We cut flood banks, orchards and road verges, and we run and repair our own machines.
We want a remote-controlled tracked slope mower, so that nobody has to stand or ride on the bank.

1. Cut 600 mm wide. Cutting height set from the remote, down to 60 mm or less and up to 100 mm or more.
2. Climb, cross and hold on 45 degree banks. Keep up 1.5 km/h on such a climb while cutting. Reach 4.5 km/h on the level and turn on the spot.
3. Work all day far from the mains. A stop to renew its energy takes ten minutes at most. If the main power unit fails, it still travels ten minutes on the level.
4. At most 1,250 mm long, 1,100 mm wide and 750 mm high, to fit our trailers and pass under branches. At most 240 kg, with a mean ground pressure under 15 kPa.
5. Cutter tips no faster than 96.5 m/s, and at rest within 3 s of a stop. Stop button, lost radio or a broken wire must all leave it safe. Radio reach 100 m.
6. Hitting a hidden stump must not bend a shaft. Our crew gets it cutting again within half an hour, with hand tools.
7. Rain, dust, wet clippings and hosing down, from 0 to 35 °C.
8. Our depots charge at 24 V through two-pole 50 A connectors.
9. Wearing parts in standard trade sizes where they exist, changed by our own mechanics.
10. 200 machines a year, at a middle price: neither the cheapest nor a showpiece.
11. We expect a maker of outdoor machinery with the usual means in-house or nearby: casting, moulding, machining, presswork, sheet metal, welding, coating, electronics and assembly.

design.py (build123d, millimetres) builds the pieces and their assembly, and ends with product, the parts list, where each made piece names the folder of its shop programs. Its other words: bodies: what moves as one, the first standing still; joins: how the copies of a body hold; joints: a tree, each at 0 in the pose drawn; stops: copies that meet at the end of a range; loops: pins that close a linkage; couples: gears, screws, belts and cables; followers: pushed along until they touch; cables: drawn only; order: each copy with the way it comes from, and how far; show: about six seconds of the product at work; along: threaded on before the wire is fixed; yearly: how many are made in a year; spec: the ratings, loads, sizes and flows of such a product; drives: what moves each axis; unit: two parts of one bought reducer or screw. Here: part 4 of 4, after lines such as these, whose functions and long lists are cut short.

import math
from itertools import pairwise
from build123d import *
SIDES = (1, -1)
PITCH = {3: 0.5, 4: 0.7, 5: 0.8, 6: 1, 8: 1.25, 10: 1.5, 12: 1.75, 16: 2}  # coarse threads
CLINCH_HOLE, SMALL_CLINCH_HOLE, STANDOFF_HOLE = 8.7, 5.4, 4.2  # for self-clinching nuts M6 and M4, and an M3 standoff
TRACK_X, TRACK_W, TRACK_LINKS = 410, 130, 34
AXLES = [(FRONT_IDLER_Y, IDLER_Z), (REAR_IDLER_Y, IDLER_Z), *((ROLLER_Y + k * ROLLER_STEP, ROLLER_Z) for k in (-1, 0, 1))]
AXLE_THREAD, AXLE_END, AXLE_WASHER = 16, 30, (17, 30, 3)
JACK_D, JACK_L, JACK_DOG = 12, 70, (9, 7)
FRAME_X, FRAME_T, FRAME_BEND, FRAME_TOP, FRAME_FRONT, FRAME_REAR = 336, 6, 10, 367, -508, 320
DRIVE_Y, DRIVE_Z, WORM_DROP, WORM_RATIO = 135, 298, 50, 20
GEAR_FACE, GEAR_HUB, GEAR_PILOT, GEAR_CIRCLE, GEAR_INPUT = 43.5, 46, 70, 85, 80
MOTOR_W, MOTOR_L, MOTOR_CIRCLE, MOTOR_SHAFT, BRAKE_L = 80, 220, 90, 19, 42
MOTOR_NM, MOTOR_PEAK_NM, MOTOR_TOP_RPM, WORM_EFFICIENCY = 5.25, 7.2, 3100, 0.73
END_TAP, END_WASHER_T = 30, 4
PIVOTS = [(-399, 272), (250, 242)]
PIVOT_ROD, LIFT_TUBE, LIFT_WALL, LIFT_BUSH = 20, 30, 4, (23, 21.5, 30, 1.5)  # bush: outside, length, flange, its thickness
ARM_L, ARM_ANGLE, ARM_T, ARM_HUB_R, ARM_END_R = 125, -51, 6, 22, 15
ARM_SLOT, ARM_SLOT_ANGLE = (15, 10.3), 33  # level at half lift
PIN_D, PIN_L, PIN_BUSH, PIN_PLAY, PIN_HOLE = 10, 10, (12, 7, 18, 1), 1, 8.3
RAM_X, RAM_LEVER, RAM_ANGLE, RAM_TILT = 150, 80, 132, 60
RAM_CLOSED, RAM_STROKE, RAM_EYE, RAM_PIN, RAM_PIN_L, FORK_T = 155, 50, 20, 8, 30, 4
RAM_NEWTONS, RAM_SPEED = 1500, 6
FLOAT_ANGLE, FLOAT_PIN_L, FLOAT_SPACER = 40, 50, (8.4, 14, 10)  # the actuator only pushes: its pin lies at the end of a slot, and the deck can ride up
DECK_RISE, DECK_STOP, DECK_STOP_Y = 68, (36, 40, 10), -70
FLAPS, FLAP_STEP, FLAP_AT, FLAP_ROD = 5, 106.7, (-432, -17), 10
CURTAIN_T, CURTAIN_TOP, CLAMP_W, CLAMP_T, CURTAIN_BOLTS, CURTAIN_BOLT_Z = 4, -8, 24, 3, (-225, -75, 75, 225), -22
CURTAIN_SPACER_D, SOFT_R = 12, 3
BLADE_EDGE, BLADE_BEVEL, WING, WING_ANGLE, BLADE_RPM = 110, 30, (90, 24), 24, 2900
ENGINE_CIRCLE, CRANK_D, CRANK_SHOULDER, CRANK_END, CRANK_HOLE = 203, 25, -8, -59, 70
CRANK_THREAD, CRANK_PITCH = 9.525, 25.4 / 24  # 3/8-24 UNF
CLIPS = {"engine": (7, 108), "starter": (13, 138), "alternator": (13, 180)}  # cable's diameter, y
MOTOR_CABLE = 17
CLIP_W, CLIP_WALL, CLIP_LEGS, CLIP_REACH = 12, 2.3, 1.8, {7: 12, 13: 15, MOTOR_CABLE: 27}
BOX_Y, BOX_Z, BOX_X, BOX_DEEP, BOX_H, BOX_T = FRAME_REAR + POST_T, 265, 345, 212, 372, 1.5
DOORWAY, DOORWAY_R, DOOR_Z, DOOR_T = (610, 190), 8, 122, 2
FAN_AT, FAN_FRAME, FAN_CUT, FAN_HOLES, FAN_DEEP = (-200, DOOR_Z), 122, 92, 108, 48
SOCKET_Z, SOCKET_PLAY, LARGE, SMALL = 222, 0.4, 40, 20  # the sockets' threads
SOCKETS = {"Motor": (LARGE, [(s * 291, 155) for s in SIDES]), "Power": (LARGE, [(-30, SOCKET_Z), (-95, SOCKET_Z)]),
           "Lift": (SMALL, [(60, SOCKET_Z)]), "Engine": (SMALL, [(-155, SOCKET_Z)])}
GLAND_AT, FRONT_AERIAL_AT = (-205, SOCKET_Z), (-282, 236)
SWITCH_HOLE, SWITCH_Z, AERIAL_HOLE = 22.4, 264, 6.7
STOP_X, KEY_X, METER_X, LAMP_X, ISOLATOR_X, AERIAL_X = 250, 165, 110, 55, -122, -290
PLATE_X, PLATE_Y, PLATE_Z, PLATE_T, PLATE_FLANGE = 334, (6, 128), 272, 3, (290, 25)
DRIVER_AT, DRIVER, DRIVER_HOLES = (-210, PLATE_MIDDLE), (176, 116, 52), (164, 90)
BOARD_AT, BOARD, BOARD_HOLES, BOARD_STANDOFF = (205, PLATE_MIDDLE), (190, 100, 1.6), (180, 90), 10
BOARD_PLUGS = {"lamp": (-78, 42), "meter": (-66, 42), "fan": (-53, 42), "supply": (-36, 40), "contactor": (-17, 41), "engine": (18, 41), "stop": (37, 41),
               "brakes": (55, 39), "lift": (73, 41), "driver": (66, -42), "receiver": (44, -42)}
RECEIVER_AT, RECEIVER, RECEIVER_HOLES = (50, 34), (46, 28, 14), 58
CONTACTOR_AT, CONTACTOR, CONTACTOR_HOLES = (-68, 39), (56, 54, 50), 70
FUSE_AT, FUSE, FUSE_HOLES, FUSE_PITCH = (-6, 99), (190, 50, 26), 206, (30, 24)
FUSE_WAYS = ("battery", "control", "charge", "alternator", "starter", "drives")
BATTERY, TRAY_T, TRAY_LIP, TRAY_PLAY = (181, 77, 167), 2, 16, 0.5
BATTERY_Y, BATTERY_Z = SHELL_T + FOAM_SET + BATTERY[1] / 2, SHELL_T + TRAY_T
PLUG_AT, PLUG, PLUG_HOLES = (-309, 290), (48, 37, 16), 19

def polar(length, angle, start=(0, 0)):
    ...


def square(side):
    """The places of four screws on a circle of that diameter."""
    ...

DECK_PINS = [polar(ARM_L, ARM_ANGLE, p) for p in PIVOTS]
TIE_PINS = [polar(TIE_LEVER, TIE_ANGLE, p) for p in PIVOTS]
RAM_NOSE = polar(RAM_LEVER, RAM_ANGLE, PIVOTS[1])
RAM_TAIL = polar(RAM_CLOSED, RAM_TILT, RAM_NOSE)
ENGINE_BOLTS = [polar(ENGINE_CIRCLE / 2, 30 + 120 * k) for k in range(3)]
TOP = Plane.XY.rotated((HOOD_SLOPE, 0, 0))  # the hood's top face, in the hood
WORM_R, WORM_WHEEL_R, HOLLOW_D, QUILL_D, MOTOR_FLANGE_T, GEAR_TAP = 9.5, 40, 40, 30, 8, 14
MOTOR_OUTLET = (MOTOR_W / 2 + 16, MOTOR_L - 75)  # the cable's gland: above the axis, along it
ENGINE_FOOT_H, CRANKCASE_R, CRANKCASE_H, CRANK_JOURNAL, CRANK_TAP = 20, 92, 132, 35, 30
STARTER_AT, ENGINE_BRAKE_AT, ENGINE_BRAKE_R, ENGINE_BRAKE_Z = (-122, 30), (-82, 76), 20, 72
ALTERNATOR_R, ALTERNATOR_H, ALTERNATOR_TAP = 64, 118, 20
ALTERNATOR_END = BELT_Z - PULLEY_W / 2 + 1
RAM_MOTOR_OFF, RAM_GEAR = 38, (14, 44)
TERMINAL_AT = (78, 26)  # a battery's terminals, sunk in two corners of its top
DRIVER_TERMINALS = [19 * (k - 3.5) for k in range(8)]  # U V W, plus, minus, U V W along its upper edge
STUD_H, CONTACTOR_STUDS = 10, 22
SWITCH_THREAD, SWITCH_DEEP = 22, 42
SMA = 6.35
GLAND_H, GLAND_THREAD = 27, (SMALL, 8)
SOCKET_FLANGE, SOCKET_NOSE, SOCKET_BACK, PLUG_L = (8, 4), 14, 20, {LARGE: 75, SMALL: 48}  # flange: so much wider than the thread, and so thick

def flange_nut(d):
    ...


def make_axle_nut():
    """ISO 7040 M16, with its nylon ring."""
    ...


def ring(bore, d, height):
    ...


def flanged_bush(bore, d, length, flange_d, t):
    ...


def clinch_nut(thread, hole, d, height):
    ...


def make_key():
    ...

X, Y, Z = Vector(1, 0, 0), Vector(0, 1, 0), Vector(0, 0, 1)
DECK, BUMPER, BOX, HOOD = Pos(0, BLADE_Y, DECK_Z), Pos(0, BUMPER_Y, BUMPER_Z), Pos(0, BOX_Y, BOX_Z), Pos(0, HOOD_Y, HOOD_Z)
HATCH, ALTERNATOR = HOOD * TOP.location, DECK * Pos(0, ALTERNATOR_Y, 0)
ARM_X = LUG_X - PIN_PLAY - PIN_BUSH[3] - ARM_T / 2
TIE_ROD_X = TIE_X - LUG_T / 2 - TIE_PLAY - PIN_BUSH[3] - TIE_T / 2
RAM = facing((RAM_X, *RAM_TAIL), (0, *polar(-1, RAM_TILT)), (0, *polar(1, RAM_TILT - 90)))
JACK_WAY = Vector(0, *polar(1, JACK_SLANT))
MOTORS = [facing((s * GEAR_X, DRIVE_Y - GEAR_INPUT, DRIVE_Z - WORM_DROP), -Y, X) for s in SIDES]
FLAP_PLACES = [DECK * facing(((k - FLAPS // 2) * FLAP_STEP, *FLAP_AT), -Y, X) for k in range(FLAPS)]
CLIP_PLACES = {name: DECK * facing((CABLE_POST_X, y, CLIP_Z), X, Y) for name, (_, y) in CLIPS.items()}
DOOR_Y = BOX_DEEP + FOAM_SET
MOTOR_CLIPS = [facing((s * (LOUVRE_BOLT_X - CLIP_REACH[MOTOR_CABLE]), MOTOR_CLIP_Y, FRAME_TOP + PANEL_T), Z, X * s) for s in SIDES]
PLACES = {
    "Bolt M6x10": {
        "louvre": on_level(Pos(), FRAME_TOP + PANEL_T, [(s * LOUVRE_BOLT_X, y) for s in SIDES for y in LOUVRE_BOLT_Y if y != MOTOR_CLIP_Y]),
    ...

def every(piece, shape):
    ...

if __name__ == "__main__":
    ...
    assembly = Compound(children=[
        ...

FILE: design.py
        *every("Nut M8", flange_nut(8)),  # Nut M8
        *every("Nut M10", flange_nut(10)),  # Nut M10
        *every("Axle nut", make_axle_nut()),  # Axle nut
        *every("Axle washer", ring(*AXLE_WASHER)),  # Axle washer
        *every("Clinch nut", clinch_nut(6, CLINCH_HOLE, 11, 4)),  # Clinch nut
        *every("Small clinch nut", clinch_nut(4, SMALL_CLINCH_HOLE, 7.9, 2)),  # Small clinch nut
        *every("Curtain spacer", ring(6.4, CURTAIN_SPACER_D, CURTAIN_T)),  # Curtain spacer
        *every("Board standoff", ring(3, STANDOFF_HOLE, BOARD_STANDOFF)),  # Board standoff
        *every("End washer", ring(10.5, 28, END_WASHER_T)),  # End washer
        *every("Pulley washer", ring(8.4, 23, END_WASHER_T)),  # Pulley washer
        *every("Key", make_key()),  # Key
        *every("Shaft bush", flanged_bush(PIVOT_ROD, *LIFT_BUSH)),  # Shaft bush
        *every("Link bush", flanged_bush(PIN_D, *PIN_BUSH)),  # Link bush
    ])


# ---------------------------------------------------------------- the product

def named(piece, *numbers):
    return [f"{piece}-{n}" for n in numbers]


def listed(piece, group, side=0):
    """The copies of a small part that serve one joint, with their places; side keeps those of one side."""
    groups = list(PLACES[piece])
    first = 1 + sum(len(PLACES[piece][g]) for g in groups[:groups.index(group)])
    return {f"{piece}-{first + k}": place for k, place in enumerate(PLACES[piece][group]) if side * place.position.X >= 0}


def small(piece, group, side=0):
    return list(listed(piece, group, side))


def xyz(v):
    return [round(c, 4) + 0.0 for c in Vector(*v)]


def put(names, way=None, travel=30):
    step = {"put": [names] if isinstance(names, str) else list(names)}
    return step if way is None else {**step, "from": xyz(Vector(*way).normalized()), "travel": travel}


def fitted(piece, group, travel=30, side=0, only=slice(None)):
    """A step for each way that these small parts come from."""
    ways = {}
    for name, place in list(listed(piece, group, side).items())[only]:
        ways.setdefault(tuple(xyz(Plane(place).z_dir)), []).append(name)
    return [put(names, way, travel) for way, names in ways.items()]


def aside(name, way, travel, *steps):
    """What is built on the bench, and then put in as one."""
    return [{"group": name, "steps": list(steps)}, put("@" + name, way, travel)]


def joined(names, to, how):
    return [[name, to, how] for name in names]


STEEL, PLATE, SHEET = "mild steel S235", "structural steel S355", "steel DC01"
YELLOW, GREY, BLACK, ZINC = "#f5a50f paint", "#3a3d44 paint", "#1b1c1f paint", "zinc steel"
MADE = [
    (PLATE, BLACK, ["Frame side left", "Frame side right", "Rear post", "Inner beam", "Front arm", "Lift arm",
                    "Tie lever", "Front lug", "Rear lug", "Idler yoke"]),
    (PLATE, YELLOW, ["Bumper", "Bumper rim", "Bumper tab", "Hinge lug"]),
    (PLATE, GREY, ["Track cover"]),
    (STEEL, BLACK, ["Cross tube", "Upper tube", "Actuator lug", "Deck stop", "Jack lug", "Cover post", "Cover stop", "Lift tube", "Actuator lever", "Tie rod",
                    "Deck", "Deck skirt left", "Deck skirt right", "Front rib", "Rear rib", "Side rib", "Cable post", "Flap eye", "Curtain strip", "Boss",
                    "Outer beam left", "Outer beam right"]),
    (STEEL, YELLOW, ["Bumper cup", "Knuckle", "Hood"]),
    (STEEL, ZINC, ["Bearing sleeve", "Bearing spacer", "Wheel spacer", "Pivot rod", "Flap rod"]),
    (SHEET, YELLOW, ["Hood cheek left", "Hood cheek right", "Vent insert"]),
    (SHEET, GREY, ["Hatch", "Side panel", "Shoulder", "Louvre left", "Louvre right"]),
    (SHEET, "#565b64 paint", ["Front strip"]),
    (SHEET, BLACK, ["Flap", "Belt guard", "Box shell", "Box back", "Box top", "Box end left", "Box end right", "Side cover", "Box door", "Shelf bracket",
                    "Battery tray", "Battery strap"]),
    ("steel C45", ZINC, ["Axle", "Drive shaft", "Sprocket hub", "Blade hub", "Blade washer", "Alternator pulley"]),
    ("alloy steel 42CrMo4", BLACK, ["Sprocket"]),
    ("alloy steel 42CrMo4", BLACK, ["Blade"]),
    ("PA6", "black plastic", ["Idler", "Roller"]),
    ("rubber NR", "black rubber", ["Rear curtain"]),
    ("foam", "black rubber", ["Door gasket", "Battery pad"]),
    ("aluminium 5052-H32", "aluminium", ["End plate", "Mounting plate"]),
    ("FR4", "green plastic", ["Control board"]),
]


def thread(d, start, end, male=False, pitch=None):
    return {"male": male, "d": d, "pitch": pitch or PITCH[d], "from": xyz(start), "to": xyz(end)}


def unit(name, grams, finish, material, *threads):
    return {"bought": name, "finish": finish, "material": material, "grams": grams, **({"threads": list(threads)} if threads else {})}


def bolt(d, length, lock="serrated"):
    grams = round(0.0062 * d * d * (length + 2.6 * d), 1)
    return unit(f"{lock} hex flange bolt M{d} x {length}, class 8.8, zinc plated, DIN 6921", grams, ZINC, "steel", thread(d, (0, 0, 0), (0, 0, -length), True))


def nut(d, grams):
    return unit(f"serrated flange nut M{d}, class 8, zinc plated, DIN 6923", grams, ZINC, "steel", thread(d, (0, 0, 0), (0, 0, d)))


def panel_device(name, grams, finish):
    return unit(name, grams, finish, "PA6", thread(SWITCH_THREAD, (0, 0, 0), (0, 0, -13), True, 1.5))


def connector(kind, name, socket_grams, plug_grams):
    size, t = SOCKETS[kind][0], SOCKET_FLANGE[1]
    nose = (0, 0, t + SOCKET_NOSE)
    return {f"{kind} socket": unit(f"panel socket M{size}, keyed, IP67, {name}", socket_grams, "black plastic", "PA6-GF30",
                                   thread(size, (0, 0, 0), (0, 0, -10), True, 1.5), thread(size, (0, 0, t), nose, True, 1.5)),
            f"{kind} plug": unit(f"cable plug M{size} with cord grip, keyed, IP67, {name}", plug_grams, "black plastic", "PA6-GF30",
                                 thread(size, (0, 0, t + 2), nose, pitch=1.5))}


BEARING = "ball bearing 6204-2RS, 20 x 47 x 14, sealed"
GEARBOX = "worm gearbox NMRV 050, 20:1, hollow output 25 mm"
MOTOR = "brushless motor 24 V 1100 W, 5.25 N m up to 2000 rpm, 3100 rpm at most, with Hall sensors and spring-applied brake 4 N m"
ENGINE = ("four-stroke petrol motor 224 cc, 4.4 kW, vertical shaft 25 mm, 24 V electric start, automatic choke, with tank, silencer and spark arrester, "
          "normally closed fuel valve, spring-applied flywheel brake 6 N m and governor set to 2900 rpm without load")
GENERATOR = "alternator 24 V 1500 W with rectifier and temperature-compensated regulator, 27.3 V"
ACTUATOR = "linear actuator 24 V 1500 N, holding 4000 N, stroke 50, 8 mm pin holes, self-locking screw, with limit switches"
STOP = "emergency stop button 22 mm, latching, 1 NC contact 24 V 10 A, IP65"
ISOLATOR = "battery isolator switch 22 mm, 24 V 200 A, IP65"
# The engine shakes everything: flange bolts and nuts are serrated, and all other screws go in with medium threadlocker.
# The panel devices, aerials, sockets and gland seal on the box with the flat rings that they are sold with; these aren't drawn
BOUGHT = {
    "Track": unit("rubber track 130 x 60 x 34 with steel cords and embedded steel links", 10000, "black rubber", "rubber"),
    "Bearing inner ring": unit(BEARING, 32, "steel", "bearing steel 100Cr6"),
    "Bearing outer ring": unit(BEARING, 78, "steel", "bearing steel 100Cr6"),
    "Gearbox case": unit(GEARBOX, 2200, "#8d939b paint", "aluminium",
                         *(thread(8, (s * GEAR_FACE, *p), (s * (GEAR_FACE - GEAR_TAP), *p)) for s in SIDES for p in square(GEAR_CIRCLE)),
                         *(thread(6, (x, -GEAR_INPUT, z - WORM_DROP), (x, GEAR_TAP - GEAR_INPUT, z - WORM_DROP)) for x, z in square(MOTOR_CIRCLE))),
    "Worm wheel": unit(GEARBOX, 950, "bronze", "phosphor bronze"),
    "Worm": unit(GEARBOX, 350, "steel", "hardened steel"),
    "Motor stator": unit(MOTOR, 4100, BLACK, "aluminium"),
    "Motor rotor": unit(MOTOR, 1600, "steel", "steel"),
    "Motor brake": unit(MOTOR, 750, "blackened steel", "steel"),
    "Engine block": unit(ENGINE, 7600, "aluminium", "aluminium", *(thread(8, (*p, 0), (*p, ENGINE_FOOT_H)) for p in ENGINE_BOLTS)),
    "Engine cowl": unit(ENGINE, 3300, "black plastic", "PA6-GF30"),
    "Engine silencer": unit(ENGINE, 1300, "blackened steel", "steel"),
    "Engine starter": unit(ENGINE, 1400, BLACK, "steel"),
    "Engine brake": unit(ENGINE, 400, ZINC, "steel"),
    "Crankshaft": unit(ENGINE, 4400, "steel", "steel", thread(CRANK_THREAD, (0, 0, CRANK_END), (0, 0, CRANK_END + CRANK_TAP), pitch=CRANK_PITCH)),
    "Alternator case": unit(GENERATOR, 3900, "aluminium", "aluminium"),
    "Alternator rotor": unit(GENERATOR, 2200, "steel", "steel", thread(8, (0, 0, ALTERNATOR_END), (0, 0, ALTERNATOR_END + ALTERNATOR_TAP))),
    "V belt": unit("cogged V-belt AX23, 13 x 8, pitch length 614", 70, "black rubber", "rubber"),
    "Actuator housing": unit(ACTUATOR, 850, "aluminium", "aluminium"),
    "Actuator rod": unit(ACTUATOR, 150, "stainless steel", "stainless steel"),
    "Battery": unit("sealed lead-acid battery 12 V 20 Ah", 6100, "black plastic", "ABS"),
    "Motor driver": unit("two-channel brushless motor driver 24 V, 2 x 60 A, 75 A peak, with ramps, field weakening and 5 V inputs", 1100, "aluminium",
                         "aluminium"),
    "Receiver": unit("radio receiver 2.4 GHz, 6 channels on one PPM wire, 5 V, with two aerial sockets and fail-safe", 20, "black plastic", "ABS"),
    "Contactor": unit("sealed DC contactor 200 A, coil 24 V", 450, "black plastic", "PA6-GF30"),
    "Fuse block": unit("five-way fuse block 32 V with minus bus, bolt-down fuses 150, 70, 70, 20 and 10 A", 420, "black plastic", "PA6-GF30"),
    "Filter fan": unit("filter fan 24 V 4 W, 30 m3/h, IP54, for a 92 x 92 cut-out", 260, "black plastic", "ABS"),
    "Isolator": panel_device(ISOLATOR, 40, "#c0281e plastic"),
    "Isolator contacts": unit(ISOLATOR, 150, "black plastic", "PA6"),
    "Stop button": panel_device(STOP, 35, "#c0281e plastic"),
    "Stop contacts": unit(STOP, 25, "black plastic", "PA6"),
    "Key switch": panel_device("key switch 22 mm, 24 V 10 A, IP65", 60, "black plastic"),
    "Lamp": panel_device("LED pilot lamp 22 mm, 24 V 0.5 W, IP65", 20, "#1f9d4a plastic"),
    "Voltmeter": panel_device("panel voltmeter 22 mm, 6 to 60 V DC, IP65", 25, "black plastic"),
    "Panel nut": unit("panel nut M22 x 1.5", 3, "black plastic", "PA6", thread(SWITCH_THREAD, (0, 0, 0), (0, 0, 5), pitch=1.5)),
    "Aerial": unit("stub aerial 2.4 GHz on a sealed SMA bulkhead socket", 12, "black plastic", "ABS", thread(SMA, (0, 0, 0), (0, 0, -10), True, 25.4 / 36)),
    "Aerial nut": unit("SMA nut 1/4-36", 0.4, "brass", "brass", thread(SMA, (0, 0, 0), (0, 0, 2), pitch=25.4 / 36)),
    "Charging plug": unit("two-pole battery connector 50 A, red", 45, "#c0281e plastic", "PC"),
    "Gland": unit("cable gland M20 x 1.5, IP68, for 7 to 13 mm, with sealing ring", 11, "black plastic", "PA6",
                  thread(GLAND_THREAD[0], (0, 0, 0), (0, 0, -GLAND_THREAD[1]), True, 1.5)),
    "Gland nut": unit("gland lock nut M20 x 1.5", 2, "black plastic", "PA6", thread(GLAND_THREAD[0], (0, 0, 0), (0, 0, 6), pitch=1.5)),
    **connector("Motor", "3 poles 75 A and 7 signal poles", 80, 130),
    **connector("Power", "2 poles 75 A", 65, 110),
    **connector("Lift", "2 poles 10 A", 10, 20),
    **connector("Engine", "3 poles 10 A", 10, 20),
    "Socket nut": unit("lock nut M40 x 1.5", 7, "black plastic", "PA6", thread(LARGE, (0, 0, 0), (0, 0, 7), pitch=1.5)),
    "Motor cable clip": unit("lined cable clip 17 x 12 with a long tab, for M6", 12, ZINC, "steel"),
    "Cable clip": unit("lined cable clip DIN 3016-1, 13 x 12, for M5", 7.5, ZINC, "steel"),
    "Small cable clip": unit("lined cable clip DIN 3016-1, 7 x 12, for M5", 5.5, ZINC, "steel"),
    "Saddle": unit("strap saddle 56 x 10", 10, BLACK, "steel"),
    "Rivet": {**unit("sealed closed-end blind rivet 4 x 9.5, dome, aluminium, ISO 15973", 0.8, "aluminium", "aluminium"), "set": True},
    **{f"Bolt M{d}x{length}": bolt(d, length) for d, length in ((6, 10), (6, 16), (8, 16), (8, 20), (8, 25), (10, 20), (10, 25), (12, 25))},
    "Shaft bolt": bolt(10, 25, "self-locking (thread-locking patch)"),  # teeth don't bite its hardened washer
    "Blade bolt": unit("blade bolt 3/8-24 UNF x 32, flange head, grade 8", 32, ZINC, "steel", thread(CRANK_THREAD, (0, 0, 0), (0, 0, -32), True, CRANK_PITCH)),
    **{name: {"bought": size, "finish": ZINC} for name, size in (
        ("Pulley bolt", "ISO4017 M8x16"), ("Shear nut", "ISO7040 M5"), ("Jack nut", "ISO4032 M12"),
        ("Motor screw", "ISO4762 M6x20"), ("Foot screw", "ISO7380 M4x6"), ("Lid screw", "ISO7380 M4x8"),
        ("Unit screw", "ISO4762 M4x10"), ("Clip screw", "ISO4762 M5x8"), ("Board screw", "ISO4762 M3x6"), ("Plug screw", "ISO4762 M3x25"),
        ("Clinch nut", "CLINCH M6"), ("Small clinch nut", "CLINCH M4"), ("Board standoff", "STANDOFF M3x10"), ("Axle nut", "ISO7040 M16"),
        ("Axle washer", "ISO7089 M16"))},
    "Link pin": unit("shoulder screw 10 x 10, M8, ISO 7379, 12.9", 20, "blackened steel", "steel", thread(8, (0, 0, -2.8), (0, 0, -13), True)),
    "Actuator pin": unit("shoulder screw 8 x 30, M6, ISO 7379, 12.9", 19, "blackened steel", "steel", thread(6, (0, 0, -2.5), (0, 0, -11), True)),
    "Float pin": unit("shoulder screw 8 x 50, M6, ISO 7379, 12.9", 27, "blackened steel", "steel", thread(6, (0, 0, -2.5), (0, 0, -11), True)),
    "Shear bolt": unit("hexagon screw M5 x 20, class 4.8, zinc plated, ISO 4018", 4.2, ZINC, "steel", thread(5, (0, 0, 0), (0, 0, -20), True)),
    "Jack screw": unit("hexagon set screw M12 x 70 with dog point, class 8.8, zinc plated, DIN 561", 68, ZINC, "steel",
                       thread(JACK_D, (0, 0, 0), (0, 0, JACK_DOG[1] - JACK_L), True)),
    "Hinge pin": unit("dowel pin 6 m6 x 70, stainless, ISO 2338", 15.5, "stainless steel", "stainless steel"),
    "Nut M6": nut(6, 3.3), "Nut M8": nut(8, 7), "Nut M10": nut(10, 11.5),
    "Float spacer": unit("steel spacer 8.4 x 14 x 10, zinc plated", 7.7, ZINC, "steel"),
    "Rod shim": unit("shim washer 10.5 x 30 x 1, stainless, picked from a set of 0.5, 1 and 1.5", 4.9, "stainless steel", "stainless steel"),
    "Curtain spacer": unit("steel spacer 6.4 x 12 x 4, zinc plated", 2.5, ZINC, "steel"),
    "End washer": unit("heavy washer M10, 10.5 x 28 x 4, hardened, DIN 6340", 16, ZINC, "steel"),
    "Pulley washer": unit("heavy washer M8, 8.4 x 23 x 4, hardened, DIN 6340", 11, ZINC, "steel"),
    "Key": unit("parallel key DIN6885 A 8 x 7 x 40, steel C45", 17, "steel", "steel C45"),
    "Shaft bush": unit("flanged plain bush 20 x 23 x 21.5, steel-backed PTFE", 20, "bronze", "bronze"),
    "Link bush": unit("flanged plain bush 10 x 12 x 7, steel-backed PTFE", 3, "bronze", "bronze"),
}

HANDS = {1: "left", -1: "right"}
WHEELS = ["front idler", "rear idler", "front roller", "middle roller", "rear roller"]


def nth(s):
    """The number of a copy of which each side has one."""
    return 1 if s > 0 else 2


def of_side(s, *pieces):
    return [f"{piece}-{nth(s)}" for piece in pieces]


def axle_number(s, k):
    return len(AXLES) * (nth(s) - 1) + k + 1


def wheel_copy(s, k):
    return f"Idler-{2 * nth(s) - 1 + k}" if k < 2 else f"Roller-{3 * nth(s) - 4 + k}"


def rings(ring_name, s, k):
    return named(f"Bearing {ring_name} ring", axle_number(s, k), axle_number(s, k) + 2 * len(AXLES))


def sleeves(s, k):
    return named("Bearing sleeve", axle_number(s, k), axle_number(s, k) + 2 * len(AXLES))


def at_pivot(piece, group, k):
    """Of parts that sit at the front (0) and the rear (1) lift shaft, those at one."""
    return small(piece, group)[k::2]


WHEEL_SET = [(s, k, f"{HANDS[s]} {name}") for s in SIDES for k, name in enumerate(WHEELS)]
ARMS = [named("Front arm", 1, 2), named("Lift arm", 1, 2)]
CLIP_COPIES = ["Small cable clip-1", *named("Cable clip", 1, 2)]
LUGS = [*named("Front lug", 1, 2), *named("Rear lug", 1, 2)]
RIBS = ["Front rib-1", "Rear rib-1", *named("Side rib", 1, 2)]
ENGINE_PARTS = ["Engine block-1", "Engine cowl-1", "Engine silencer-1", "Engine starter-1", "Engine brake-1"]
TIE_PIN_SETS = [[*at_pivot("Link pin", "tie", k), *at_pivot("Nut M8", "tie", k)] for k in (0, 1)]

BODIES = {
    "frame": ["Frame side left-1"],
    **{f"{HANDS[s]} sprocket": [*of_side(s, "Drive shaft", "Sprocket hub", "Sprocket", "Worm wheel"), *small("Key", "shaft", s),
                                *small("Bolt M8x20", "sprocket", s),
                                *(name for end in ("inner", "outer") for name in (*small("End washer", end, s), *small("Shaft bolt", end, s)))] for s in SIDES},
    **{f"{HANDS[s]} rotor": of_side(s, "Motor rotor", "Worm") for s in SIDES},
    **{name: [wheel_copy(s, k), *sleeves(s, k), *rings("outer", s, k)] for s, k, name in WHEEL_SET},
    "front arms": ["Lift tube-1", *ARMS[0], "Tie lever-1", *at_pivot("Shaft bush", "shaft", 0), *TIE_PIN_SETS[0]],
    "rear arms": ["Lift tube-2", *ARMS[1], "Tie lever-2", *at_pivot("Shaft bush", "shaft", 1), *small("Link bush", "arm"), *TIE_PIN_SETS[1],
                  *named("Actuator lever", 1, 2)],
    "float pin": ["Float pin-1", *small("Nut M6", "float"), *small("Float spacer", "float")],
    "tie rod": ["Tie rod-1", *small("Link bush", "tie")],
    "actuator": ["Actuator housing-1"],
    "actuator rod": ["Actuator rod-1"],
    "deck": ["Deck-1", "Deck skirt left-1", "Deck skirt right-1", *RIBS, *LUGS, "Flap rod-1", "Rear curtain-1", "Curtain strip-1", "Belt guard-1",
             *ENGINE_PARTS, "Alternator case-1", "V belt-1", *small("Clinch nut", "deck"), *small("Bolt M6x10", "guard"), *small("Bolt M6x16", "curtain"),
             *small("Bolt M6x16", "flap"), *small("Bolt M8x20", "engine"), *small("Bolt M8x25", "alternator"), *small("Nut M8", "alternator"),
             *small("Link pin", "deck"), *small("Nut M8", "deck"), *small("Curtain spacer", "curtain"), "Cable post-1", *CLIP_COPIES,
             *small("Clip screw", "clip"), *small("Clinch nut", "rib")],
    "blade": ["Crankshaft-1", "Blade hub-1", "Blade-1", "Blade washer-1", "Blade bolt-1", *small("Key", "crank"), *small("Shear bolt", "blade"),
              *small("Shear nut", "blade")],
    "alternator": ["Alternator rotor-1", "Alternator pulley-1", "Pulley washer-1", "Pulley bolt-1"],
    **{f"flap {n}": [f"Flap-{n}", f"Flap eye-{n}"] for n in range(1, FLAPS + 1)},
}

JOINS = [
    *(j for side in ("Frame side left-1", "Frame side right-1") for j in joined(named("Cross tube", 1, 2), side, "weld")),
    *(j for tube in ("Cross tube-2", "Upper tube-1") for j in joined(named("Rear post", 1, 2), tube, "weld")),
    *joined(named("Actuator lug", 1, 2), "Upper tube-1", "weld"),
    *(j for k in (0, 1) for j in joined([*ARMS[k], f"Tie lever-{k + 1}"], f"Lift tube-{k + 1}", "weld")),
    *joined(named("Actuator lever", 1, 2), "Lift tube-2", "weld"),
    *(j for k in (0, 1) for j in joined(at_pivot("Shaft bush", "shaft", k), f"Lift tube-{k + 1}", "press")),
    *([bush, f"Lift arm-{n + 1}", "press"] for n, bush in enumerate(small("Link bush", "arm"))),
    *joined(small("Link bush", "tie"), "Tie rod-1", "press"),
    *(j for s, k, _ in WHEEL_SET for j in joined(sleeves(s, k), wheel_copy(s, k), "press")),
    *([*pair, "press"] for s, k, _ in WHEEL_SET for pair in zip(rings("outer", s, k), sleeves(s, k))),
    *joined(["Deck skirt left-1", "Deck skirt right-1", *RIBS, *LUGS, "Cable post-1"], "Deck-1", "weld"),
    *(j for rib in RIBS[:2] for j in joined(RIBS[2:], rib, "weld")),
    *([f"Flap-{n}", f"Flap eye-{n}", "weld"] for n in range(1, FLAPS + 1)),
    *joined(["Bumper rim-1", *named("Bumper cup", 1, 2)], "Bumper-1", "weld"),
    *joined(small("Hinge lug", "hood"), "Bumper rim-1", "weld"),
    *joined(["Hood cheek left-1", "Hood cheek right-1"], "Hood-1", "weld"),
    *(j for s in SIDES for j in (
        [*of_side(s, "Deck stop"), f"Frame side {HANDS[s]}-1", "weld"],
        *joined(of_side(s, "Jack lug", "Cover stop"), f"Outer beam {HANDS[s]}-1", "weld"),
        *joined(RIBS[:2], f"Deck skirt {HANDS[s]}-1", "weld"),
        *joined(small("Clinch nut", "rib", s), f"Side rib-{nth(s)}", "press"),
        *joined(small("Hinge lug", "hood", s), f"Hinge pin-{nth(s)}", "press"),
        *joined(small("Clinch nut", "bracket", s), f"Shelf bracket-{nth(s)}", "press"),
        *joined(small("Small clinch nut", "end", s), f"Box end {HANDS[s]}-1", "press"),
        [*of_side(s, "Bumper tab", "Bumper cup"), "weld"],
        [*of_side(s, "Shoulder", "Side panel"), "weld"],
        *joined(["Box shell-1", "Box back-1"], f"Box end {HANDS[s]}-1", "weld"),
        *joined([*small("Rivet", "end plate", s), *small("Rivet", "saddle", s)], f"Box end {HANDS[s]}-1", "stake"),  # a blind rivet's end is upset by its mandrel
        *joined(small("Clinch nut", "louvre", s), f"Louvre {HANDS[s]}-1", "press"),
        *joined(small("Clinch nut", "shoulder", s), f"Shoulder-{nth(s)}", "press"))),
    *(j for group, sheet in (("hood", "Hood"), ("insert", "Vent insert"), ("deck", "Deck")) for j in joined(small("Clinch nut", group), f"{sheet}-1", "press")),
    *joined(["Box back-1", *named("Shelf bracket", 1, 2), "Battery tray-1", *small("Boss", "strap")], "Box shell-1", "weld"),  # the seams are welded tight, by TIG
    *joined(small("Boss", "door"), "Box back-1", "weld"),
    ["Door gasket-1", "Box back-1", "glue"],
    *joined(small("Small clinch nut", "door"), "Box door-1", "press"),
    *joined([*small("Battery pad", "top"), *small("Battery pad", "end")], "Battery strap-1", "glue"),
    *joined(small("Battery pad", "front"), "Box shell-1", "glue"),
    *joined([*small("Board standoff", "plate"), *small("Small clinch nut", "plate")], "Mounting plate-1", "press"),
]


def hinge(name, on, moves, at, axis=X, **more):
    return {"name": name, "type": "hinge", "on": on, "moves": moves, "at": xyz(at), "axis": xyz(axis), **more}


FLOAT_WAY = RAM_ANGLE - 90 - FLOAT_ANGLE / 2


def float_travel():
    """How far the actuator's pin has run along its slots when the deck, from its lowest, has ridden up to its stops."""
    swing = math.degrees(math.asin(math.sin(math.radians(ARM_ANGLE)) + DECK_RISE / ARM_L)) - ARM_ANGLE
    start = Vector(polar(RAM_LEVER, RAM_ANGLE + swing, PIVOTS[1])) - Vector(RAM_TAIL)
    along = -start.dot(Vector(polar(1, FLOAT_WAY + swing)))
    return round(along - math.sqrt(RAM_CLOSED ** 2 - start.length ** 2 + along ** 2), 2)


# The front idlers (34 mm) and the alternator (20 mm) are set along their slots and then bolted fast, and the hood tips forward on its hinges
# only with the bolts of its stays and ears out; they are listed as fixed
JOINTS = [
    *(hinge(f"{HANDS[s]} track", "frame", f"{HANDS[s]} sprocket", (s * TRACK_X, DRIVE_Y, DRIVE_Z)) for s in SIDES),
    *(hinge(f"{HANDS[s]} motor", "frame", f"{HANDS[s]} rotor", place.position, Y) for s, place in zip(SIDES, MOTORS)),
    *(hinge(name, "frame", name, (s * TRACK_X, *AXLES[k])) for s, k, name in WHEEL_SET),
    hinge("actuator swing", "frame", "actuator", (RAM_X, *RAM_TAIL)),
    {"name": "lift", "type": "slide", "on": "actuator", "moves": "actuator rod", "at": xyz((RAM_X, *RAM_NOSE)), "axis": xyz(Plane(RAM).z_dir),
     "range": [0, RAM_STROKE]},
    hinge("front arms", "frame", "front arms", (0, *PIVOTS[0])),
    hinge("rear arms", "frame", "rear arms", (0, *PIVOTS[1])),
    {"name": "float", "type": "turn-slide", "on": "rear arms", "moves": "float pin", "at": xyz((RAM_X, *RAM_NOSE)), "axis": xyz((0, *polar(1, FLOAT_WAY))),
     "about": xyz(X), "range": {"slide": [0, float_travel()]}, "after": {"lift": 0}, "holds_by": "load"},
    hinge("tie pin", "rear arms", "tie rod", (TIE_ROD_X, *TIE_PINS[1])),
    hinge("deck pins", "rear arms", "deck", (ARM_X, *DECK_PINS[1])),
    hinge("blade", "deck", "blade", DECK.position, -Z),
    hinge("alternator", "deck", "alternator", ALTERNATOR.position, -Z),
    *(hinge(f"flap {k + 1}", "deck", f"flap {k + 1}", place.position, slack=True) for k, place in enumerate(FLAP_PLACES)),
]


def track_frame_steps(s):
    out, hand = X * s, HANDS[s]
    steps = [
        *aside(f"{hand} drive", -out, 120, put(of_side(s, "Gearbox case", "Worm wheel", "Worm")),
               put(of_side(s, "Motor stator", "Motor rotor", "Motor brake"), -Y, 45),
               *fitted("Motor screw", "motor", 25, s)),
        *fitted("Bolt M8x16", "gearbox", 25, s),
        *aside(f"{hand} shaft", out, 110, put(of_side(s, "Drive shaft")), *fitted("Key", "shaft", 15, s)),
        *fitted("End washer", "inner", 15, s), *fitted("Shaft bolt", "inner", 30, s),
        *aside(f"{hand} sprocket", out, 60, put(of_side(s, "Sprocket hub")), put(of_side(s, "Sprocket"), out), *fitted("Bolt M8x20", "sprocket", 25, s)),
        *fitted("End washer", "outer", 15, s), *fitted("Shaft bolt", "outer", 30, s),
        put(of_side(s, "Inner beam"), out),
        *fitted("Bolt M10x25", "beam", 30, s), *fitted("Nut M10", "beam", 25, s),
        put(named("Cover post", 2 * nth(s) - 1, 2 * nth(s)), out), *fitted("Bolt M10x25", "post", 30, s),
        put(named("Axle", *(axle_number(s, k) for k in range(len(AXLES)))), out), *fitted("Bolt M12x25", "axle", 30, s)]
    for k, name in enumerate(WHEELS):
        inner, outer = zip(rings("inner", s, k), rings("outer", s, k))
        steps += aside(f"{hand} {name}", out, 135, put(wheel_copy(s, k)), put(sleeves(s, k)[0], -out, 25), put(sleeves(s, k)[1], out, 25),
                       put(inner, -out, 25), put(named("Bearing spacer", axle_number(s, k)), out, 60), put(outer, out, 25),
                       *([] if k else [put(of_side(s, "Idler yoke"), JACK_WAY, 100)]))
    return [
        *steps,
        put(named("Wheel spacer", *(axle_number(s, k) for k in range(len(AXLES)))), out, 55),
        {**put(of_side(s, "Track")), "in_place": "wound"},  # the endless track is levered over its wheels with the idler drawn back
        *aside(f"{hand} outer beam", out, 150, put(f"Outer beam {hand}-1"), put(of_side(s, "Jack lug"), -out), put(of_side(s, "Cover stop"), Z)),
        *fitted("Bolt M6x16", "jack", 20, s),
        *aside(f"{hand} jack", JACK_WAY, 50, put(of_side(s, "Jack screw")), put(of_side(s, "Jack nut"), -JACK_WAY, 50)),
        *fitted("Axle washer", "axle", 30, s), *fitted("Axle nut", "axle", 30, s)]


def lift_shaft_steps(k):
    left_arm, right_arm = ARMS[k]
    forks = [put(name, X, 215) for name in named("Actuator lever", 2, 1)] if k else []
    return aside(("front", "rear")[k] + " lift shaft", (-Z, -Z - Y / 4)[k], 170, put(f"Lift tube-{k + 1}"), *forks, put(f"Tie lever-{k + 1}", X, 130),
                 put(left_arm, X, 95), put(right_arm, -X, 95),
                 *(fitted("Link bush", "arm", 15) if k else []), *fitted("Shaft bush", "shaft", 30, only=slice(k, None, 2)), put(f"Pivot rod-{k + 1}", X, 680))


DECK_STEPS = [
    put("Deck-1"), put(["Deck skirt left-1", "Deck skirt right-1"], -Z), put(RIBS[:2], -Z, 100),
    *(step for s in SIDES for step in aside(f"{HANDS[s]} rib", -Z, 50, put(of_side(s, "Side rib")), *fitted("Clinch nut", "rib", 10, s))),
    put([*LUGS, "Cable post-1"], Z), *fitted("Clinch nut", "deck", 10),
    put(CLIP_COPIES, X), *fitted("Clip screw", "clip", 15),
    *aside("flap row", -Z, 40, put("Flap rod-1"),
           *(step for n in range(1, FLAPS + 1) for step in aside(f"flap {n}", X, 550, put(f"Flap eye-{n}"), put(f"Flap-{n}", -Z)))),
    *fitted("Bolt M6x16", "flap", 20),
    put("Rear curtain-1", Y), *fitted("Curtain spacer", "curtain", 10), put("Curtain strip-1", Y), *fitted("Bolt M6x16", "curtain", 20),
    put(["Alternator case-1", "Alternator rotor-1"], Z, 40), *fitted("Bolt M8x25", "alternator"), *fitted("Nut M8", "alternator", 20),
    put([*ENGINE_PARTS, "Crankshaft-1"], Z, 70), *fitted("Bolt M8x20", "engine", 25),
    *fitted("Key", "crank", 15), put("Blade hub-1", -Z, 60), put("Alternator pulley-1", -Z), *fitted("Pulley washer", "pulley", 15),
    *fitted("Pulley bolt", "pulley", 20),
    {**put("V belt-1"), "in_place": "wound"},  # the endless belt is slipped on with the alternator drawn forward
    put("Belt guard-1", -Z, 70), *fitted("Bolt M6x10", "guard", 20),
    put("Blade-1", -Z, 40), put("Blade washer-1", -Z), *fitted("Blade bolt", "blade", 40),
    *({**put(small("Shear nut", "blade", s)), "path": [[20 * s, 0, 0], [0, 70, 0], [0, 0, -60]]} for s in SIDES), *fitted("Shear bolt", "blade", 25)]


def through_door(names, back, down, across=0):
    """Fitted from inside the box."""
    return {**put(names), "path": [move for move in ([0, back, 0], [across, 0, 0], [0, 0, -down], [0, BOX_DEEP, 0]) if any(move)]}


BOX_STEPS = [
    put("Box shell-1"), put(small("Boss", "strap"), Y), put("Battery tray-1", Z),
    *(step for s in SIDES for step in aside(f"{HANDS[s]} bracket", Y, 30, put(of_side(s, "Shelf bracket")), *fitted("Clinch nut", "bracket", 10, s))),
    *aside("box back", Y, 230, put("Box back-1"), *fitted("Boss", "door", 20)),
    *(step for s in SIDES for step in aside(f"{HANDS[s]} end", X * s, 30, put(f"Box end {HANDS[s]}-1"), *fitted("Small clinch nut", "end", 10, s))),
    *(step for kind in SOCKETS for step in fitted(f"{kind} socket", "box", 25)), *fitted("Gland", "box", 15),
    through_door([*small("Gland nut", "box"), *small("Socket nut", "Power")], 30, 70),
    *(through_door(small("Socket nut", "Motor", s), 30, 0, -40 * s) for s in SIDES),
    put("Aerial-2", -Y, 15), through_door("Aerial nut-2", 30, 40),
    put(["Key switch-1", "Lamp-1", "Voltmeter-1", "Aerial-1", "Stop button-1", "Isolator-1"], Y, 50),
    through_door([*small("Panel nut", "box"), "Aerial nut-1"], -50, 120), through_door(["Stop contacts-1", "Isolator contacts-1"], -10, 120),
    put("End plate-1", X), put(["End plate-2", "Saddle-1"], -X), *fitted("Rivet", "end plate", 15), *fitted("Rivet", "saddle", 15),
    put(["Door gasket-1", *small("Battery pad", "front")], Y, 220),
    *aside("electrics", Z, 130, put("Mounting plate-1"), put(small("Board standoff", "plate"), -Z, 15), *fitted("Small clinch nut", "plate", 10),
           put(["Motor driver-1", "Receiver-1", "Contactor-1", "Fuse block-1", "Control board-1"], Z), *fitted("Unit screw", "unit", 15),
           *fitted("Board screw", "board", 12)),
    *fitted("Bolt M6x10", "plate", 15), put("Side cover-1", X), *fitted("Lid screw", "cover", 12)]

ORDER = [
    put("Frame side left-1"), put(named("Cross tube", 1, 2), -X, 60), put("Frame side right-1", -X, 60),
    put(named("Rear post", 1, 2), Y), put("Upper tube-1", -Y), put(named("Actuator lug", 1, 2), -Y),
    *(put(of_side(s, "Deck stop"), X * -s) for s in SIDES),
    *track_frame_steps(1), *track_frame_steps(-1),
    *lift_shaft_steps(0), *lift_shaft_steps(1), put(small("Rod shim", "pivot"), -Z, 40), *fitted("Bolt M10x25", "pivot"),
    {"group": "tie rod", "steps": [put("Tie rod-1"), *fitted("Link bush", "tie", 15)]}, {**put("@tie rod"), "path": [[-20, 0, 0], [0, -10, 0], [0, 0, 220]]},
    {**put(small("Link pin", "tie")), "path": [[-25, 0, 0], [0, 70, 0], [0, 0, 220]]}, *fitted("Nut M8", "tie", 15),
    put(["Actuator housing-1", "Actuator rod-1"], -Plane(RAM).x_dir, 80), *fitted("Actuator pin", "ram", 45), *fitted("Nut M6", "ram", 15),
    put(small("Float spacer", "float"), -Y, 25), *fitted("Float pin", "float", 65), *fitted("Nut M6", "float", 15),
    *aside("deck", -Z, 400, *DECK_STEPS), *fitted("Link pin", "deck", 28), *fitted("Nut M8", "deck", 15),
    *aside("rear box", Y + Z / 10, 60, *BOX_STEPS), *fitted("Bolt M8x16", "box", 20),
    *({**put(name), "path": [[0, 0, TRAY_LIP], [0, BATTERY[1] / 2, 0], [0, 0, TRAY_LIP], [0, BOX_DEEP, 0]]} for name in named("Battery", 1, 2)),
    *aside("strap", Y, 230, put("Battery strap-1"), *fitted("Battery pad", "top"), *fitted("Battery pad", "end")), *fitted("Bolt M6x10", "strap", 15),
    *aside("door", Y, 60, put("Box door-1"), *fitted("Small clinch nut", "door", 10), put("Filter fan-1", Y, 55), *fitted("Unit screw", "fan", 15)),
    *fitted("Bolt M6x10", "door", 20), put("Box top-1", Z, 40), *fitted("Lid screw", "lid", 12),
    put("Charging plug-1", Z, 8), *fitted("Plug screw", "plug"), *(step for kind in SOCKETS for step in fitted(f"{kind} plug", "box", 16)),
    *aside("bumper", -Y, 60, put("Bumper-1"), put("Bumper rim-1", Z), put(named("Bumper cup", 1, 2), Y), put(named("Bumper tab", 1, 2), Y),
           put(small("Hinge lug", "hood"), Z)),
    *fitted("Bolt M8x20", "bumper", 55), *fitted("Nut M8", "bumper", 15),
    put("Front strip-1", -Y, 60), *fitted("Bolt M8x16", "strip", 20), *fitted("Nut M8", "strip", 15),
    *(step for s in SIDES for step in aside(f"{HANDS[s]} louvre", Z, 30, put(f"Louvre {HANDS[s]}-1"), *fitted("Clinch nut", "louvre", 10, s))),
    *fitted("Bolt M6x10", "louvre", 20), put(named("Motor cable clip", 1, 2), Z), *fitted("Bolt M6x10", "clip", 20),
    *(step for s in SIDES for step in aside(f"{HANDS[s]} panel", Z, 190, put(of_side(s, "Shoulder")), *fitted("Clinch nut", "shoulder", 10, s),
                                            put(of_side(s, "Side panel"), X * s))),
    *fitted("Bolt M6x10", "panel", 20),
    *aside("hood", Z, 200, put("Hood-1"), put("Hood cheek left-1", X + Z), put("Hood cheek right-1", Z - X), *fitted("Clinch nut", "hood", 10),
           put(named("Knuckle", 1, 2), Y), *fitted("Foot screw", "hood", 20)),
    *fitted("Hinge pin", "hood", 75), *fitted("Bolt M6x10", "ear", 20), *fitted("Bolt M6x10", "stay", 20),
    *aside("hatch", TOP.z_dir, 40, put("Vent insert-1"), *fitted("Clinch nut", "insert", 10), put("Hatch-1", TOP.z_dir, 40),
           *fitted("Bolt M6x10", "insert", 20)),
    *fitted("Bolt M6x10", "hatch", 20),
    *(put(of_side(s, "Track cover"), X * s) for s in SIDES), *fitted("Bolt M10x20", "cover", 25),
]


def lead(d, colour, *stations):
    """A cable through stations (place, way), or (place, way, body) off the frame."""
    return {"d": d, "finish": f"{colour} rubber", "through": [[body[0] if body else "frame", xyz(at), xyz(Vector(*way).normalized())] for at, way,
            *body in stations]}


def boxed(x, y, z):
    return Vector(x, BOX_Y + y, BOX_Z + z)


def shelved(at, up):
    return boxed(*at, PLATE_Z + PLATE_T + up)


def socket_at(kind, k=0):
    """Where the cable leaves the plug outside the box, and where the leads leave the socket inside."""
    size, spots = SOCKETS[kind]
    x, z = spots[k]
    return (boxed(x, -PLUG_L[size], z), Y), (boxed(x, SOCKET_BACK, z), Y)


def board_plug(name):
    x, y = BOARD_PLUGS[name]
    return shelved((BOARD_AT[0] + x, BOARD_AT[1] + y), BOARD_STANDOFF - PLATE_T + BOARD[2])


def to_board(name, dx=0):
    """From the rear, over the board's edge and down into a plug."""
    at = board_plug(name) + X * dx
    return (at + Vector(0, 22, 30), -Y), (at, -Z)


def from_board(name, way, dx=0):
    at = board_plug(name) + X * dx
    return (at, Z), (at + Vector(*way).normalized() * 22 + Z * 30, way)


def driver_terminal(k):
    return shelved((DRIVER_AT[0] + DRIVER_TERMINALS[k], DRIVER_AT[1] + DRIVER[1] / 2 - 13), DRIVER[2] - 11)


def contactor_stud(s):
    return shelved((CONTACTOR_AT[0] + s * CONTACTOR_STUDS / 2, CONTACTOR_AT[1]), CONTACTOR[2] + STUD_H)


def fuse_stud(way, row=1):
    """Row 1 is plus, row -1 minus."""
    column = (len(FUSE_WAYS) - 1) / 2 - FUSE_WAYS.index(way)
    return shelved((FUSE_AT[0] + column * FUSE_PITCH[0], FUSE_AT[1] + row * FUSE_PITCH[1] / 2), FUSE[2] + STUD_H)


RISER_Y, RISER_Z = 154, 270  # leads rise between the shelf and the switches


def rising_to(terminal):
    return (boxed(terminal.X, RISER_Y, RISER_Z), Z), (terminal, -Y)


def under_shelf(x, z=SOCKET_Z):
    return boxed(x, RISER_Y - 44, z), Y


def from_deck(name):
    """Up through its clip; above it a loop slackens as the deck rises."""
    axis = (CLIP_PLACES[name] * Pos(0, 0, CLIPS[name][0] / 2 + CLIP_WALL)).position
    return (axis - Z * CLIP_W, Z, "deck"), (axis + Z * CLIP_W, Z, "deck")

def pole(battery, s):
    return boxed(battery * BATTERY[0] / 2 + s * TERMINAL_AT[0], BATTERY_Y + TERMINAL_AT[1], BATTERY_Z + BATTERY[2] - 2)


def switch_back(x, up=0, deep=SWITCH_DEEP):
    return boxed(x, BOX_DEEP - deep, SWITCH_Z + up)


def isolator_stud(s):
    return switch_back(ISOLATOR_X + s * CONTACTOR_STUDS / 2, deep=SWITCH_DEEP + STUD_H)


def motor_cable(s):
    outlet = (MOTORS[nth(s) - 1] * Pos(0, *MOTOR_OUTLET)).position
    clip = (MOTOR_CLIPS[nth(s) - 1] * Pos(0, 0, MOTOR_CABLE / 2 + CLIP_WALL)).position
    return lead(MOTOR_CABLE, "black", (outlet, Z), (clip - Y * CLIP_W / 2, Y), (clip + Y * CLIP_W, Y), socket_at("Motor", nth(s) - 1)[0])


RAM_GLAND = (RAM * Pos(-RAM_MOTOR_OFF, 0, RAM_GEAR[0] - 10)).position
REGULATOR = (ALTERNATOR * Pos(-ALTERNATOR_R - 23, 8, 85)).position
SOLENOID = (DECK * Pos(STARTER_AT[0] - 22, STARTER_AT[1] + 46, 68)).position
ENGINE_BRAKE = (DECK * Pos(ENGINE_BRAKE_AT[0] - 14, ENGINE_BRAKE_AT[1] + 14, 116)).position
RECEIVER_TOP, FAN_BACK = shelved(RECEIVER_AT, RECEIVER[2]), boxed(FAN_AT[0], DOOR_Y + DOOR_T - FAN_DEEP, FAN_AT[1])
CABLES = [
    # the batteries' link through the isolator; plus to the fuse block, on to the contactor and the driver; minus to the driver and on to the minus bus
    lead(10, "black", (pole(1, -1), Z), (boxed(-25, 95, 207), (-1, 0.5, 0)), (isolator_stud(1), Z)),
    lead(10, "red", (pole(-1, 1), Z), (boxed(-55, 80, 205), (-1, 0.3, 0)), (isolator_stud(-1), Z)),
    lead(10, "red", (pole(1, 1), Z), (boxed(130, 100, 208), (-1, 0.7, 0.1)), *rising_to(fuse_stud("battery"))),
    lead(10, "red", (fuse_stud("drives"), (0, -1, 0.5)), (contactor_stud(1), (0.3, -1, 0))),
    lead(10, "red", (contactor_stud(-1), (-1, 0.1, 0.1)), (shelved((-175, 70), 62), (-1, 0.8, 0)), (driver_terminal(4), (-0.3, 1, -0.8))),
    lead(10, "black", (pole(-1, -1), Z), (boxed(-195, 110, 210), (-0.6, 1, 0.1)), *rising_to(driver_terminal(3))),
    lead(7, "black", (driver_terminal(3), (0.4, 0.2, 1)), (shelved((-150, 105), 72), X), (fuse_stud("drives", -1), (1, -0.3, -0.7))),
    # track motors: to their plugs; inside, phases and Hall wires to the driver, and the brakes' pairs to the board
    motor_cable(1),
    motor_cable(-1),
    lead(12, "black", socket_at("Motor", 0)[1], (boxed(225, 135, 180), -X), (boxed(-100, 140, 180), -X), *rising_to(driver_terminal(6))),
    lead(12, "black", socket_at("Motor", 1)[1], (boxed(-275, 100, 175), (0.3, 1, 0.5)), *rising_to(driver_terminal(1))),
    *(lead(4, "black", (socket_at("Motor", k)[1][0] + Z * 10, Y), *over, (boxed(260 + 4 * s, RISER_Y - 4, RISER_Z), Z), *to_board("brakes", 2 * s))
      for k, (s, over) in enumerate(zip(SIDES, ([under_shelf(275, 200)], [(boxed(-250, 60, 238), X), (boxed(200, 100, 238), X)])))),
    # lift actuator
    lead(7, "black", (RAM_GLAND, -Plane(RAM).z_dir, "actuator"), ((108, 248, 490), -X), socket_at("Lift")[0]),
    lead(5, "black", socket_at("Lift")[1], (boxed(170, 100, SOCKET_Z), X), (boxed(280, RISER_Y - 4, RISER_Z), Z), *to_board("lift")),
    # from the deck: alternator; starter's feed; starter solenoid, fuel valve and flywheel brake
    lead(13, "black", (REGULATOR, -X, "deck"), *from_deck("alternator"), socket_at("Power", 0)[0]),
    lead(10, "black", socket_at("Power", 0)[1], under_shelf(-24, 226), *rising_to(fuse_stud("alternator"))),
    lead(13, "black", (SOLENOID, (-0.4, 1, 0), "deck"), *from_deck("starter"), socket_at("Power", 1)[0]),
    lead(10, "black", socket_at("Power", 1)[1], under_shelf(-56, 226), *rising_to(fuse_stud("starter"))),
    lead(7, "black", (ENGINE_BRAKE, (-1, 0.4, 0), "deck"), *from_deck("engine"), socket_at("Engine")[0]),
    lead(5, "black", socket_at("Engine")[1], (boxed(-110, 50, 243), X), (boxed(150, 70, 243), X), (boxed(223, RISER_Y - 4, RISER_Z), Z), *to_board("engine")),
    # charging plug
    lead(7, "red", ((PLUG_AT[0] + PLUG[0] / 2, PLUG_AT[1], FRAME_TOP + PLUG[2] / 2), X), ((-222, 258, 398), (0.4, -0.5, 0.8)), ((-207, 246, 445), Z),
         (boxed(GLAND_AT[0], -GLAND_H - 2, SOCKET_Z), Y), (boxed(GLAND_AT[0], GLAND_THREAD[1] + 4, SOCKET_Z), Y), (boxed(-150, 95, 240), X),
         (boxed(-30, 100, 240), X), *rising_to(fuse_stud("charge"))),
    # control rail: fuse block, key switch, board, and back to the minus bus
    lead(3, "red", (fuse_stud("control"), (0.3, 0.3, 1)), (boxed(110, 140, 305), (1, 0, -0.5)), (switch_back(KEY_X, -5), Y)),
    lead(3, "red", (switch_back(KEY_X, 5), -Y), *to_board("supply")),
    lead(3, "black", *from_board("supply", (-1, -0.5, 0), -4), (fuse_stud("battery", -1), (-1, 0, -0.5))),
    # contactor coil, pre-charge, stop loop, lamp, voltmeter, fan
    lead(4, "black", *from_board("contactor", (-1, -1, 0)), (shelved((20, 60), 40), -X), (shelved((CONTACTOR_AT[0] + CONTACTOR[0] / 2, 55), 25), -X)),
    lead(3, "red", *from_board("contactor", (-1, -1.5, 0), 4), (shelved((0, 16), 72), -X), (contactor_stud(-1), (-1, 1, -0.6))),
    lead(5, "black", (switch_back(STOP_X), -Y), *to_board("stop")),
    lead(4, "black", (switch_back(LAMP_X), -Y), (boxed(95, 143, 285), (1, 0, 0.7)), *to_board("lamp")),
    lead(4, "black", (switch_back(METER_X), -Y), *to_board("meter")),
    lead(4, "black", (FAN_BACK, -Y), (boxed(-120, 135, 135), X), (boxed(90, 160, 160), (1, 0, 0.6)), (boxed(146, RISER_Y - 4, RISER_Z), Z), *to_board("fan")),
    # signals: driver, receiver, aerials
    lead(5, "grey", *from_board("driver", (-1, 0, 0.3)), (shelved((-40, 9), 62), -X), (shelved((DRIVER_AT[0] + DRIVER_HOLES[0] / 2 - 6, 30), 44), -X)),
    lead(4, "grey", *from_board("receiver", (-1, 0.3, 0)), (RECEIVER_TOP + X * 12, (-0.5, 0, -1))),
    lead(3, "black", (RECEIVER_TOP - X * 12, Z), (shelved((-10, 68), 76), -X), (shelved((-270, 100), 72), (-1, 0.5, 0)),
         (boxed(AERIAL_X, RISER_Y, 300), (0, 0.3, -1)), (switch_back(AERIAL_X, deep=10), Y)),
    lead(3, "black", (RECEIVER_TOP - X * 4, Z), (shelved((0, 74), 82), -X), (shelved((-250, 106), 78), (-1, 0.5, 0)),
         (boxed(FRONT_AERIAL_AT[0], RISER_Y - 10, 280), -Z), (boxed(FRONT_AERIAL_AT[0], 105, FRONT_AERIAL_AT[1]), -Y),
         (boxed(FRONT_AERIAL_AT[0], 10, FRONT_AERIAL_AT[1]), -Y)),
]

product = {
    "name": "Remote-controlled tracked slope mower",
    "yearly": 200,
    "pieces": {**{name: {"folder": name.lower().replace(" ", "_"), "material": material, "finish": finish} for material, finish, names in MADE
                  for name in names}, **BOUGHT},
    "bodies": BODIES,
    "joins": JOINS,
    "joints": JOINTS,
    # The deck's weight holds the end of the levers' slots hard against the actuator's pin, steel on steel, with 450 to 800 N
    "followers": [{"joint": "float.slide", "between": ["Float pin-1", "Actuator lever-1"], "toward": -1}],
    "stops": [{"joint": "float.slide", "at": 0, "between": ["Float pin-1", "Actuator lever-1"]},
              {"joint": "float.slide", "at": float_travel(), "between": ["Deck-1", "Deck stop-1"]}],
    "loops": [
        {"between": ["actuator rod", "float pin"], "at": xyz((RAM_X, *RAM_NOSE)), "axis": xyz(X)},
        {"between": ["tie rod", "front arms"], "at": xyz((TIE_ROD_X, *TIE_PINS[0])), "axis": xyz(X)},
        {"between": ["front arms", "deck"], "type": "slot", "at": xyz((ARM_X, *DECK_PINS[0])), "axis": xyz(X),
         "along": xyz((0, *polar(1, ARM_ANGLE + ARM_SLOT_ANGLE)))}],
    "couples": [
        *({"follows": f"{HANDS[s]} motor", "drive": f"{HANDS[s]} track", "ratio": WORM_RATIO, "between": of_side(s, "Worm", "Worm wheel"),
           "unit": True} for s in SIDES),
        *({"follows": name, "drive": f"{HANDS[s]} track", "between": [wheel_copy(s, k), *of_side(s, "Sprocket")], "belt": f"Track-{nth(s)}"} for s, k,
          name in WHEEL_SET),
        {"follows": "alternator", "drive": "blade", "between": ["Alternator pulley-1", "Blade hub-1"], "belt": "V belt-1"}],
    # A track pulls 890 N for good, up to 3.2 km/h, and 1220 N for a short time; a climb of 45 degrees asks 840 N. On the level it runs at 5 km/h.
    "drives": [
        *({"joint": f"{HANDS[s]} track", "by": of_side(s, "Motor stator", "Motor rotor"), "rated": int(MOTOR_NM * WORM_RATIO * WORM_EFFICIENCY),
           "peak": int(MOTOR_PEAK_NM * WORM_RATIO * WORM_EFFICIENCY), "speed": 6 * MOTOR_TOP_RPM // WORM_RATIO, "brake": True} for s in SIDES),
        {"joint": "lift", "by": ["Actuator housing-1", "Actuator rod-1"], "rated": RAM_NEWTONS, "peak": RAM_NEWTONS, "speed": RAM_SPEED, "brake": True},
        {"joint": "blade", "by": ["Engine block-1", "Crankshaft-1"], "rated": 12, "peak": 14, "speed": 6 * BLADE_RPM, "brake": True}],
    # Power rail, 24 V 150 A, in 25 mm2: two 12 V 20 Ah batteries with the isolator between them -> fuse block, 150 A -> contactor, 200 A -> driver.
    # Each track motor: one channel of the driver (60 A, 75 A peak) -> socket -> 17 mm cable with three phases of 10 mm2, Hall wires and the brake's pair.
    # The steepest climb takes 100 A at full speed; the alternator's 55 A carry it at 1.7 km/h, and the batteries bridge the rest for 14 minutes.
    # Two-core cables from the fuse block and its minus bus: alternator (55 A) and starter (40 A), 10 mm2 on 70 A each; charging plug, 2.5 mm2 on 20 A.
    # Control rail, 24 V 8 A, in 1.25 mm2: fuse block, 10 A -> key switch -> control board. Voltmeter, pilot lamp and filter fan (0.2 A) have their sockets on it.
    # Stop rail, 24 V 4.5 A: control rail -> stop button (normally closed) -> all relay coils, and through a relay each: contactor coil (0.5 A),
    # track brakes (2 x 0.5 A), starter solenoid (1.5 A), and the engine's fuel valve and brake solenoid (1.5 A). All of these need current to let the
    # machine run: button, key, a broken core or a plug that is out stops it, whatever the controller, a relay or the contactor does.
    # The driver is charged through a resistor before the contactor closes; by the same wire (1 A fuse at the stud) the board finds a welded contact.
    # Lift actuator (3 A): two reversing relays on the board -> socket -> 7 mm cable.
    # Logic rail, 5 V 0.5 A, from the board's converter: controller, receiver (4 mm cable, coax to each aerial), the driver's inputs (5 mm cable).
    # Sensor rail, 3.3 V 1 mA: the tilt sensor, behind level shifters.
    # A cable of several cores is drawn to one of its terminals
    "cables": CABLES,
    "order": ORDER,
    "show": [
        {"move": {"lift": RAM_STROKE}, "seconds": 1.2},
        {"move": {"left track": 360, "right track": 360, "blade": 1440, "lift": 10}, "seconds": 2, "steady": True},
        {"move": {"left track": 720, "right track": 0, "blade": 2880}, "seconds": 1.6, "steady": True},
        {"move": {"left track": 1080, "right track": 360, "blade": 4320, "lift": 0}, "seconds": 1.6, "steady": True}],
    "spec": {"size": [1080, 970, 655], "grams": 198000, "volts": 24,
             "loads": [{"joint": f"{hand} track", "newton_metres": 105} for hand in HANDS.values()]},
}
